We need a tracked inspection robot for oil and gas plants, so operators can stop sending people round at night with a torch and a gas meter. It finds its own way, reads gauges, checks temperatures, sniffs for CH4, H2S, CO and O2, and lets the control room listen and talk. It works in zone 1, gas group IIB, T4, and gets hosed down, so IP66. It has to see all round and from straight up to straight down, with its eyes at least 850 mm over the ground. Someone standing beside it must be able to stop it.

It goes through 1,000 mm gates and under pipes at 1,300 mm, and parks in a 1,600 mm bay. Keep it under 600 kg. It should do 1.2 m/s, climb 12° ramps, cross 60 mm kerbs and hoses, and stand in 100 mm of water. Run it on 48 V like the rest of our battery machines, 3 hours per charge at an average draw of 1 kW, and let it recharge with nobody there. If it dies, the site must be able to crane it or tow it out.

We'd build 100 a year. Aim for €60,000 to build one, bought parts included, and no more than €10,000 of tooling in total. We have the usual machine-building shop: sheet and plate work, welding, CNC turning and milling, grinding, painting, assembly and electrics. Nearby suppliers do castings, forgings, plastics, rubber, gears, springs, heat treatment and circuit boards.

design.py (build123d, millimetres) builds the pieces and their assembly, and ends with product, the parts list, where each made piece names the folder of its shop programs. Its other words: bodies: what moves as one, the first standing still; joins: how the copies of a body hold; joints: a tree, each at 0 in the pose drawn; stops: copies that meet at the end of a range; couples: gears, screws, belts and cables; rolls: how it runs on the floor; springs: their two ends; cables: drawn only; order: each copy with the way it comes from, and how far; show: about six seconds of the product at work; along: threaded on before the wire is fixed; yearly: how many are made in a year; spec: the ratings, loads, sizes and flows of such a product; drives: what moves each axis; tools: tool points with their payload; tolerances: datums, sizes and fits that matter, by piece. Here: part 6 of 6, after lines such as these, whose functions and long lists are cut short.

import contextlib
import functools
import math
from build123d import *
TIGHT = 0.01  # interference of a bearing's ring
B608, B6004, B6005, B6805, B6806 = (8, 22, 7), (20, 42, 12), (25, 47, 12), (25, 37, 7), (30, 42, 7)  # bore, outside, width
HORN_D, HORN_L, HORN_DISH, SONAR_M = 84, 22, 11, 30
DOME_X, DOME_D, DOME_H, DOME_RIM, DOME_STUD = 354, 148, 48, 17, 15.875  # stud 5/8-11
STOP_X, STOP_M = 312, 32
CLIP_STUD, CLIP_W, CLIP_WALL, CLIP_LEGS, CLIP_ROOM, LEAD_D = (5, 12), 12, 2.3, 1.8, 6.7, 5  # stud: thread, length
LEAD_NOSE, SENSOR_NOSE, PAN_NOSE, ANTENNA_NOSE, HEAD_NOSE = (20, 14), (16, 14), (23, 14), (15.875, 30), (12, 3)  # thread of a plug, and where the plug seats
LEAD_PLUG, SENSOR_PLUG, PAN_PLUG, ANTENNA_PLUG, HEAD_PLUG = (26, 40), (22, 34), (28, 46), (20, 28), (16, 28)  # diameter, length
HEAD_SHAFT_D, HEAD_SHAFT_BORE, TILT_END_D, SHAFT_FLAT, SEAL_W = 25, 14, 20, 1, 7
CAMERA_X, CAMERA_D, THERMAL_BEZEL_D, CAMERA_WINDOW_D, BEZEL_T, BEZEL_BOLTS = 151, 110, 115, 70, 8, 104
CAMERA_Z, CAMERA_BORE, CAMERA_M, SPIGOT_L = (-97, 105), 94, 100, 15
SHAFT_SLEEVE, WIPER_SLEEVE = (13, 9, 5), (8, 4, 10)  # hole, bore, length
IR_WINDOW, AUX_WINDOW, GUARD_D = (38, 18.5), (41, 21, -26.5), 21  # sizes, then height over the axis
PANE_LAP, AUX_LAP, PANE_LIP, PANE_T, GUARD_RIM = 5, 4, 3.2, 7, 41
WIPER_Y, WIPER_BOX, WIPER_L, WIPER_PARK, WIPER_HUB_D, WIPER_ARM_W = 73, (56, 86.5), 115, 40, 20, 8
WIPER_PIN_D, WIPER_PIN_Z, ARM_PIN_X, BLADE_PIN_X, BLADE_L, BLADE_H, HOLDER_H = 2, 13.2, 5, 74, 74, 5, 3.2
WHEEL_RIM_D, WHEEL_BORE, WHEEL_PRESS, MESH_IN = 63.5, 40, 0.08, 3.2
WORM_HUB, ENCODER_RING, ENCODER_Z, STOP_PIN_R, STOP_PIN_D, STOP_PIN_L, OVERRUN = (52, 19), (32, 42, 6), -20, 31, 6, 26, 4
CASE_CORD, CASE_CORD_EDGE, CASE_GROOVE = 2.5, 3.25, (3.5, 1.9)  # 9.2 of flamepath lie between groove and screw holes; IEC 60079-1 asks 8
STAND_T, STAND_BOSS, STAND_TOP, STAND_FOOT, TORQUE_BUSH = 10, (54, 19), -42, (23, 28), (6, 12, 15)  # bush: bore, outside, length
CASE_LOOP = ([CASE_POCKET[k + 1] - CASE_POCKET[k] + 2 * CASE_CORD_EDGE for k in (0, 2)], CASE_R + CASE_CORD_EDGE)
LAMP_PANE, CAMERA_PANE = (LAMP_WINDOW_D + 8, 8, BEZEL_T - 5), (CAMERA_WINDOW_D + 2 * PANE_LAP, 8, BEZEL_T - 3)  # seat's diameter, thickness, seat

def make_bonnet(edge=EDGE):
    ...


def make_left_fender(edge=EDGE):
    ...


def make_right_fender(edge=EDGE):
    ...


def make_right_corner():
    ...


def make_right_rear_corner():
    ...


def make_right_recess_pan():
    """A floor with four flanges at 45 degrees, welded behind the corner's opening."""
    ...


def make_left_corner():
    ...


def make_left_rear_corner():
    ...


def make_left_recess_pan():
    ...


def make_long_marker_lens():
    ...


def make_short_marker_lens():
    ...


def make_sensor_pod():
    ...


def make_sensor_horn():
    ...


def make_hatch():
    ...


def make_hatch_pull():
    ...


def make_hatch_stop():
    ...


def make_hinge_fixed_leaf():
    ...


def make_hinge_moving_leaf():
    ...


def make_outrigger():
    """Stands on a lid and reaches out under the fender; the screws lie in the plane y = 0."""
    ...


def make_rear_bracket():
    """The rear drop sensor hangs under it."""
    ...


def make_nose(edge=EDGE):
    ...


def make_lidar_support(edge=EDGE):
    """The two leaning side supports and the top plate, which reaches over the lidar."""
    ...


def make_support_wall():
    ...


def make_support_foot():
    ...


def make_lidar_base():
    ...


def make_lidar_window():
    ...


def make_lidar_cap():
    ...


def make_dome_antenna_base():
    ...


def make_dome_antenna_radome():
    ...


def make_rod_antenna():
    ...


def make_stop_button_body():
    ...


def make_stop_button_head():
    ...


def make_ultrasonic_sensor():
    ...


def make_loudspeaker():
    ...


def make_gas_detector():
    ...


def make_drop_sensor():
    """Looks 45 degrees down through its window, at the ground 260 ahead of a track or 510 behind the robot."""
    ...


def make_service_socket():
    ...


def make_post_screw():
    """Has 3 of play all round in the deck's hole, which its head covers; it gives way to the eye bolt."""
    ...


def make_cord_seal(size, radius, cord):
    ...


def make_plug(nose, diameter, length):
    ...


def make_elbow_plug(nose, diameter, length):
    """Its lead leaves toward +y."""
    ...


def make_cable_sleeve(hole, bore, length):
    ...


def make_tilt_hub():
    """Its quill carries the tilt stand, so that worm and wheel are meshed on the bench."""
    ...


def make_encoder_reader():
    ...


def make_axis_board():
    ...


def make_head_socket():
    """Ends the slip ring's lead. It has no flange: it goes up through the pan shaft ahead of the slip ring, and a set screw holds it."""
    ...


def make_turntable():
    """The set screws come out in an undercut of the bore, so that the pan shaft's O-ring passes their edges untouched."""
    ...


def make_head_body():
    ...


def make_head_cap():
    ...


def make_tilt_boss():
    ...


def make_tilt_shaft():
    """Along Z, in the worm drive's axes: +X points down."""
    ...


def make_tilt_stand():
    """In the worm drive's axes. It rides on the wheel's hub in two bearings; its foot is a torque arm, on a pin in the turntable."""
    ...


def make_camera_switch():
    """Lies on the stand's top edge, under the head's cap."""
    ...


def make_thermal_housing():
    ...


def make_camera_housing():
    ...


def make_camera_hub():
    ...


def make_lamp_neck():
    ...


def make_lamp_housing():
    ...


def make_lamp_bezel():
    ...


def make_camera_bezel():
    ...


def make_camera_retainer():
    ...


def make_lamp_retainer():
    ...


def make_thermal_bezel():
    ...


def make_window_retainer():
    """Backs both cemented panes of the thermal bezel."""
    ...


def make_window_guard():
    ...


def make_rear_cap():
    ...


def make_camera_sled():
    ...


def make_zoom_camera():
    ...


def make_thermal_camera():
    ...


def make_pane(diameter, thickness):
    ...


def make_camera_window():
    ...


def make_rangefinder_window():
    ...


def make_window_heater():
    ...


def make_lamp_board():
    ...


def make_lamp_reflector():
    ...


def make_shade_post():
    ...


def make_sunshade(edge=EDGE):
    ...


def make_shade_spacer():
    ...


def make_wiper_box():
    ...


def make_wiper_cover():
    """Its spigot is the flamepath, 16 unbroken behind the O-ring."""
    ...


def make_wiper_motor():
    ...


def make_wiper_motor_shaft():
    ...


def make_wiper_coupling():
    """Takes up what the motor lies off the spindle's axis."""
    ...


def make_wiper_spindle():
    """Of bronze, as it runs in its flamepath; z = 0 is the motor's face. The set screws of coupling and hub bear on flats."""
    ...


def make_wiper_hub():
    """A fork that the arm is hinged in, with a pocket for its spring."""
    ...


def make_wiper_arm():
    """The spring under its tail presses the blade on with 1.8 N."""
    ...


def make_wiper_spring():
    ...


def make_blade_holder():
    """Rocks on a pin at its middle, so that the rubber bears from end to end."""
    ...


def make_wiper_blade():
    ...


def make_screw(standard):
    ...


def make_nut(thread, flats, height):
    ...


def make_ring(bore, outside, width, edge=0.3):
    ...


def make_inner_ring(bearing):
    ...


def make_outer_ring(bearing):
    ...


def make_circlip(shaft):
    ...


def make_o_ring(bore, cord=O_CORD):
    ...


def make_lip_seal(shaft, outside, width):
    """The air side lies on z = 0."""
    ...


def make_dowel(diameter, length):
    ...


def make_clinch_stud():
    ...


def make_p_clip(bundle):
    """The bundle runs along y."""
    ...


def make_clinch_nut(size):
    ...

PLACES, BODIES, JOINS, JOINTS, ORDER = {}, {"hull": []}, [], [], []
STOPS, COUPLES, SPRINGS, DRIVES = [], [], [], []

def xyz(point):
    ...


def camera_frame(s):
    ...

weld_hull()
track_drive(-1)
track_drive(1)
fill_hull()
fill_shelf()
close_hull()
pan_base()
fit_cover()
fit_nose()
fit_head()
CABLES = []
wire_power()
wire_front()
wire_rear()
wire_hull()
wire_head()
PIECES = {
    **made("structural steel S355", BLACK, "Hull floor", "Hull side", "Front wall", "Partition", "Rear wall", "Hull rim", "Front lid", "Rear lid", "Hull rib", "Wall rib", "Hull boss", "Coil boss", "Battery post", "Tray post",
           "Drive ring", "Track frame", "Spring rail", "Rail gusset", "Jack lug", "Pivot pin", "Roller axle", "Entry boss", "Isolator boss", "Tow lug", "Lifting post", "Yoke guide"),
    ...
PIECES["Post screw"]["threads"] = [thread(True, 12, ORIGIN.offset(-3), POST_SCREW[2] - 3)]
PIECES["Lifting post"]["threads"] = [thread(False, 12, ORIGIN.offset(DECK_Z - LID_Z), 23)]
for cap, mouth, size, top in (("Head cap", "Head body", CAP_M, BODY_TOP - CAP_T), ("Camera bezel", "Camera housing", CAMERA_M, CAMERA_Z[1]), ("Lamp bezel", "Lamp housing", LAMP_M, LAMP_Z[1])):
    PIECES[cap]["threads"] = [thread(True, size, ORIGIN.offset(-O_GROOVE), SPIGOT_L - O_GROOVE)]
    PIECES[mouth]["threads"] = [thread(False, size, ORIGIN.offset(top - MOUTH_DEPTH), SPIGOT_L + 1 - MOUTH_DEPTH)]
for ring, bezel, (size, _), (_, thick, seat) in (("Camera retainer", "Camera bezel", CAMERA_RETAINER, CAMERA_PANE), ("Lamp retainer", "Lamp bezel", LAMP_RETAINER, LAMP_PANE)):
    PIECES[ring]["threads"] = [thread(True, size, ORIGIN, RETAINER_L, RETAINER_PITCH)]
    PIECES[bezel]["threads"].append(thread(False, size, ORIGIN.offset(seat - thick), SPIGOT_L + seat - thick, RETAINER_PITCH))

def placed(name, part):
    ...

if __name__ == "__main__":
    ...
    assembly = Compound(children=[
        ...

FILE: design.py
        *placed("Set screw M4x6 with thread lock", make_screw("ISO4026 M4x6")),  # Set screw M4x6 with thread lock
        *placed("Cap screw M5x14", make_screw("ISO4762 M5x14")),  # Cap screw M5x14
        *placed("Encoder reader", make_encoder_reader()),  # Encoder reader
        *placed("Axis board", make_axis_board()),  # Axis board
        *placed("Set screw M6x12 with thread lock", make_screw("ISO4026 M6x12")),  # Set screw M6x12 with thread lock
        *placed("Pan case seal", make_cord_seal(*CASE_LOOP, CASE_CORD)),  # Pan case seal
        *placed("O ring 23.5", make_o_ring(23.5, 1)),  # O ring 23.5
        *placed("Head socket", make_head_socket()),  # Head socket
        *placed("Cap screw M6x90", make_screw("ISO4762 M6x90")),  # Cap screw M6x90
        *placed("Clinch nut M4", make_clinch_nut(4)),  # Clinch nut M4
        *placed("Loudspeaker", make_loudspeaker()),  # Loudspeaker
        *placed("Gas detector", make_gas_detector()),  # Gas detector
        *placed("Drop sensor", make_drop_sensor()),  # Drop sensor
        *placed("Cap screw M5x12", make_screw("ISO4762 M5x12")),  # Cap screw M5x12
        *placed("Service socket", make_service_socket()),  # Service socket
        *placed("Cap screw M4x12", make_screw("ISO4762 M4x12")),  # Cap screw M4x12
        *placed("Nose", make_nose()),  # Nose
        *placed("Button screw M4x8", make_screw("ISO7380 M4x8")),  # Button screw M4x8
        *placed("Button screw M4x10", make_screw("ISO7380 M4x10")),  # Button screw M4x10
        *placed("Outrigger", make_outrigger()),  # Outrigger
        *placed("Clinch nut M5", make_clinch_nut(5)),  # Clinch nut M5
        *placed("Cap screw M6x10", make_screw("ISO4762 M6x10")),  # Cap screw M6x10
        *placed("Lead plug", make_plug(LEAD_NOSE[0], *LEAD_PLUG)),  # Lead plug
        *placed("Lead elbow plug", make_elbow_plug(LEAD_NOSE[0], *LEAD_PLUG)),  # Lead elbow plug
        *placed("Sensor plug", make_plug(SENSOR_NOSE[0], *SENSOR_PLUG)),  # Sensor plug
        *placed("Sensor elbow plug", make_elbow_plug(SENSOR_NOSE[0], *SENSOR_PLUG)),  # Sensor elbow plug
        *placed("Pan plug", make_plug(PAN_NOSE[0], *PAN_PLUG)),  # Pan plug
        *placed("Antenna plug", make_elbow_plug(ANTENNA_NOSE[0], *ANTENNA_PLUG)),  # Antenna plug
        *placed("Bonnet", make_bonnet()),  # Bonnet
        *placed("Left fender", make_left_fender()),  # Left fender
        *placed("Left corner", make_left_corner()),  # Left corner
        *placed("Left rear corner", make_left_rear_corner()),  # Left rear corner
        *placed("Left recess pan", make_left_recess_pan()),  # Left recess pan
        *placed("Sensor pod", make_sensor_pod()),  # Sensor pod
        *placed("Support foot", make_support_foot()),  # Support foot
        *placed("Right fender", make_right_fender()),  # Right fender
        *placed("Right corner", make_right_corner()),  # Right corner
        *placed("Right rear corner", make_right_rear_corner()),  # Right rear corner
        *placed("Right recess pan", make_right_recess_pan()),  # Right recess pan
        *placed("Hatch stop", make_hatch_stop()),  # Hatch stop
        *placed("Hatch", make_hatch()),  # Hatch
        *placed("Hatch pull", make_hatch_pull()),  # Hatch pull
        *placed("Hinge fixed leaf", make_hinge_fixed_leaf()),  # Hinge fixed leaf
        *placed("Hinge moving leaf", make_hinge_moving_leaf()),  # Hinge moving leaf
        *placed("Long marker lens", make_long_marker_lens()),  # Long marker lens
        *placed("Short marker lens", make_short_marker_lens()),  # Short marker lens
        *placed("Sensor horn", make_sensor_horn()),  # Sensor horn
        *placed("Ultrasonic sensor", make_ultrasonic_sensor()),  # Ultrasonic sensor
        *placed("Sensor nut", make_nut(SONAR_M, 36, 5)),  # Sensor nut
        *placed("Dome antenna base", make_dome_antenna_base()),  # Dome antenna base
        *placed("Dome antenna radome", make_dome_antenna_radome()),  # Dome antenna radome
        *placed("Dome nut", make_nut(DOME_STUD, 24, 9)),  # Dome nut
        *placed("Rod antenna", make_rod_antenna()),  # Rod antenna
        *placed("Stop button body", make_stop_button_body()),  # Stop button body
        *placed("Stop button head", make_stop_button_head()),  # Stop button head
        *placed("Stop button nut", make_nut(STOP_M, 41, 5)),  # Stop button nut
        *placed("Lidar base", make_lidar_base()),  # Lidar base
        *placed("Lidar window", make_lidar_window()),  # Lidar window
        *placed("Lidar cap", make_lidar_cap()),  # Lidar cap
        *placed("Magnet", make_dowel(8, 3)),  # Magnet
        *placed("Clinch stud M5", make_clinch_stud()),  # Clinch stud M5
        *placed("Cable clip 5", make_p_clip(LEAD_D)),  # Cable clip 5
        *placed("Cable clip 10", make_p_clip(2 * LEAD_D)),  # Cable clip 10
        *placed("Lock nut M5", make_nut(5, 8, 6.2)),  # Lock nut M5
        *placed("Rear bracket", make_rear_bracket()),  # Rear bracket
        *placed("Post screw", make_post_screw()),  # Post screw
        *placed("Button screw M5x8", make_screw("ISO7380 M5x8")),  # Button screw M5x8
        *placed("Lidar support", make_lidar_support()),  # Lidar support
        *placed("Support wall", make_support_wall()),  # Support wall
        *placed("Button screw M5x10", make_screw("ISO7380 M5x10")),  # Button screw M5x10
        *placed("Head plug", make_plug(HEAD_NOSE[0], *HEAD_PLUG)),  # Head plug
        *placed("Turntable", make_turntable()),  # Turntable
        *placed("O ring 120", make_o_ring(120, 2)),  # O ring 120
        *placed("Torque pin", make_dowel(STOP_PIN_D + TIGHT, STOP_PIN_L)),  # Torque pin
        *placed("Tilt stand", make_tilt_stand()),  # Tilt stand
        *placed("Outer ring 6806", make_outer_ring(B6806)),  # Outer ring 6806
        *placed("Inner ring 6806", make_inner_ring(B6806)),  # Inner ring 6806
        *placed("Stop pin", make_dowel(STOP_PIN_D + TIGHT, STOP_PIN_L)),  # Stop pin
        *placed("Torque bush", make_ring(*TORQUE_BUSH)),  # Torque bush
        *placed("Tilt hub", make_tilt_hub()),  # Tilt hub
        *placed("Circlip 30", make_circlip(30)),  # Circlip 30
        *placed("Camera switch", make_camera_switch()),  # Camera switch
        *placed("Cap screw M3x16", make_screw("ISO4762 M3x16")),  # Cap screw M3x16
        *placed("Head body", make_head_body()),  # Head body
        *placed("Tilt boss", make_tilt_boss()),  # Tilt boss
        *placed("Cap screw M8x16", make_screw("ISO4762 M8x16")),  # Cap screw M8x16
        *placed("Tilt shaft", make_tilt_shaft()),  # Tilt shaft
        *placed("Shaft sleeve", make_cable_sleeve(*SHAFT_SLEEVE)),  # Shaft sleeve
        *placed("Outer ring 6805", make_outer_ring(B6805)),  # Outer ring 6805
        *placed("Inner ring 6805", make_inner_ring(B6805)),  # Inner ring 6805
        *placed("Tilt seal", make_lip_seal(HEAD_SHAFT_D, B6805[1], SEAL_W)),  # Tilt seal
        *placed("O ring 18.5", make_o_ring(18.5, 1)),  # O ring 18.5
        *placed("Thermal housing", make_thermal_housing()),  # Thermal housing
        *placed("Camera hub", make_camera_hub()),  # Camera hub
        *placed("Lamp neck", make_lamp_neck()),  # Lamp neck
        *placed("Lamp housing", make_lamp_housing()),  # Lamp housing
        *placed("Shade post", make_shade_post()),  # Shade post
        *placed("Set screw M5x6 with thread lock", make_screw("ISO4026 M5x6")),  # Set screw M5x6 with thread lock
        *placed("Thermal bezel", make_thermal_bezel()),  # Thermal bezel
        *placed("Window guard", make_window_guard()),  # Window guard
        *placed("Germanium window", make_pane(IR_WINDOW[0] + 2 * PANE_LAP - 1, PANE_T)),  # Germanium window
        *placed("Rangefinder window", make_rangefinder_window()),  # Rangefinder window
        *placed("Window retainer", make_window_retainer()),  # Window retainer
        *placed("O ring 92", make_o_ring(92, 2)),  # O ring 92
        *placed("Cap screw M3x12", make_screw("ISO4762 M3x12")),  # Cap screw M3x12
        *placed("Rear cap", make_rear_cap()),  # Rear cap
        *placed("Camera sled", make_camera_sled()),  # Camera sled
        *placed("Thermal camera", make_thermal_camera()),  # Thermal camera
        *placed("Cap screw M3x14", make_screw("ISO4762 M3x14")),  # Cap screw M3x14
        *placed("Lamp board", make_lamp_board()),  # Lamp board
        *placed("Lamp reflector", make_lamp_reflector()),  # Lamp reflector
        *placed("Lamp bezel", make_lamp_bezel()),  # Lamp bezel
        *placed("Lamp window", make_pane(LAMP_PANE[0] - 1, LAMP_PANE[1])),  # Lamp window
        *placed("Lamp retainer", make_lamp_retainer()),  # Lamp retainer
        *placed("O ring 76", make_o_ring(76, 2)),  # O ring 76
        *placed("Sunshade", make_sunshade()),  # Sunshade
        *placed("Washer M3", make_ring(3.2, 7, 0.5, 0)),  # Washer M3
        *placed("Button screw M3x8 with thread lock", make_screw("ISO7380 M3x8")),  # Button screw M3x8 with thread lock
        *placed("Camera housing", make_camera_housing()),  # Camera housing
        *placed("Wiper box", make_wiper_box()),  # Wiper box
        *placed("Wiper lead sleeve", make_cable_sleeve(*WIPER_SLEEVE)),  # Wiper lead sleeve
        *placed("Camera bezel", make_camera_bezel()),  # Camera bezel
        *placed("Camera window", make_camera_window()),  # Camera window
        *placed("Camera retainer", make_camera_retainer()),  # Camera retainer
        *placed("Window heater", make_window_heater()),  # Window heater
        *placed("O ring 98", make_o_ring(98, 2)),  # O ring 98
        *placed("Zoom camera", make_zoom_camera()),  # Zoom camera
        *placed("Wiper motor", make_wiper_motor()),  # Wiper motor
        *placed("Wiper motor shaft", make_wiper_motor_shaft()),  # Wiper motor shaft
        *placed("Wiper coupling", make_wiper_coupling()),  # Wiper coupling
        *placed("Wiper spindle", make_wiper_spindle()),  # Wiper spindle
        *placed("Set screw M3x5 with thread lock", make_screw("ISO4026 M3x5")),  # Set screw M3x5 with thread lock
        *placed("O ring 6.5", make_o_ring(6.5, 1)),  # O ring 6.5
        *placed("Set screw M4x16 with thread lock", make_screw("ISO4026 M4x16")),  # Set screw M4x16 with thread lock
        *placed("Wiper cover", make_wiper_cover()),  # Wiper cover
        *placed("O ring 21", make_o_ring(21, 1)),  # O ring 21
        *placed("Wiper hub", make_wiper_hub()),  # Wiper hub
        *placed("Wiper spring", make_wiper_spring()),  # Wiper spring
        *placed("Wiper arm", make_wiper_arm()),  # Wiper arm
        *placed("Arm pin", make_dowel(WIPER_PIN_D + TIGHT, 2 * WIPER_ARM_W)),  # Arm pin
        *placed("Blade holder", make_blade_holder()),  # Blade holder
        *placed("Blade pin", make_dowel(WIPER_PIN_D + TIGHT, WIPER_ARM_W)),  # Blade pin
        *placed("Wiper blade", make_wiper_blade()),  # Wiper blade
        *placed("Set screw M3x6 with thread lock", make_screw("ISO4026 M3x6")),  # Set screw M3x6 with thread lock
        *placed("Shade spacer", make_shade_spacer()),  # Shade spacer
        *placed("Button screw M3x10 with thread lock", make_screw("ISO7380 M3x10")),  # Button screw M3x10 with thread lock
        *placed("Head cap", make_head_cap()),  # Head cap
        *placed("O ring 123", make_o_ring(123, 2)),  # O ring 123
        *placed("Set screw M5x10 with thread lock", make_screw("ISO4026 M5x10")),  # Set screw M5x10 with thread lock
    ])

product = {
    "name": "Explosion-proof tracked inspection robot",
    "yearly": 100,
    "pieces": PIECES,
    "bodies": BODIES,
    "joins": JOINS,
    # The worm wheels drive their hubs by the press fit alone, warm too
    "tolerances": {hub: {"features": [{"at": [(WHEEL_BORE + WHEEL_PRESS) / 2, 0, 0], "size": "h6"}]} for hub in ("Pan hub", "Tilt hub")},
    "joints": sorted(JOINTS, key=lambda joint: ["hull", "pan", "tilt", joint["on"]].index(joint["on"])),
    # A swing arm's 0 is where it stands under the robot's weight; lifted, it droops to its stop, where the spring is still seated
    "stops": STOPS,
    "couples": COUPLES,
    "springs": SPRINGS,
    "rolls": {"along": [0, -1, 0], "wheels": [[c["follows"], c["between"][0]] for c in COUPLES if c["follows"].endswith(("wheel 1", "wheel 4"))], "driven_by": "left wheel 4"},
    "drives": DRIVES,
    "tools": [{"on": "Camera housing-1", "at": xyz(camera_frame(1).offset(CAMERA_Z[1] + BEZEL_T).origin), "payload_kg": 0}],
    # 48 V, 100 A: battery, main fuse, isolator, two contactors in series (16 mm2), both servo drivers (10 mm2), and back by the minus bar.
    #   The safety relay closes the first contactor and feeds the precharge unit. That bridges the second through 22 ohm (2.3 A), and a second later passes the 24 V on to its coil.
    #   Each driver feeds its motor (40 A, 90 A peak) by three cores of 16 mm2 and its 24 V brake by a lead, all in one 100 A plug, and reads its encoder by another.
    #   The battery reports its charge, current and cell temperature to the computer by a CAN lead.
    #   The charging receiver (two cores, 20 A) feeds in behind the isolator through the charge relay, whose diode and fuse keep its lead dead.
    #   Both converters hang behind the isolator, ahead of the contactors, each on a branch fuse of 10 A.
    # 24 V, 10 A: converter to the safety relay, and from there by four cores (supply, ground, and to and from the relay's contact) to the controller board.
    #   The standing rail has fused outputs for the drivers' logic and brakes, the gas detector (with RS-485) and the barriers, which feed the two ultrasonic and two drop sensors in front.
    #   The drivers' lead (24 V and RS-485) runs through the rear barriers, which feed and read the two ultrasonic sensors and the drop sensor astern.
    #   The switched rail has fused outputs for the pan board and the slip ring; they go with CAN and Ethernet through the pan plug. The pan board drives the pan stepper (2 A peak) and reads its encoder.
    #   Behind the slip ring and the head's plug, the tilt board does so for tilt, and feeds the camera switch, which the Ethernet lead reaches too.
    #   The switch gives each camera supply and Ethernet by one cable through the tilt shaft. Each camera switches its lamp; the zoom camera also the wiper motor and the window heater.
    # 12 V, 10 A: converter to the computer, router and satellite receiver; the computer's cables feed the Ethernet switch, inertial unit and amplifier (loudspeaker and microphone).
    #   The switch feeds the lidar, and links the computer, router, service socket and, through the slip ring, the cameras. Each antenna hangs on an isolating coupler.
    # Stop: two channels, each through an NC contact of both buttons in series, go to the safety relay, which drops the first contactor, the precharge unit with the second, and both drivers' enable, so that the brakes close,
    #   and opens the switched rail of pan, tilt and wiper. Only the reset button beside the isolator closes it again.
    "cables": CABLES,
    "order": ORDER,
    "show": [
        {"move": {"left sprocket": 216, "right sprocket": 216}, "seconds": 1.5},
        {"move": {"pan": 40, "tilt": -50}, "seconds": 1.5},
        {"light": True, "move": {"wiper": 2 * WIPER_PARK}, "seconds": 0.6},
        {"move": {"wiper": 0}, "seconds": 0.6},
        {"move": {"pan": -20, "tilt": 45}, "seconds": 2.4},
        {"move": {"pan": 0, "tilt": 0, "left sprocket": 432, "right sprocket": 432}, "seconds": 1.5},
    ],
    "spec": {"size": [876, 1400, 1070], "grams": 546000, "volts": 48, "watts": 1000, "ip": 66, "run_hours": 3, "hot": {"Window heater-1": 35}},
}
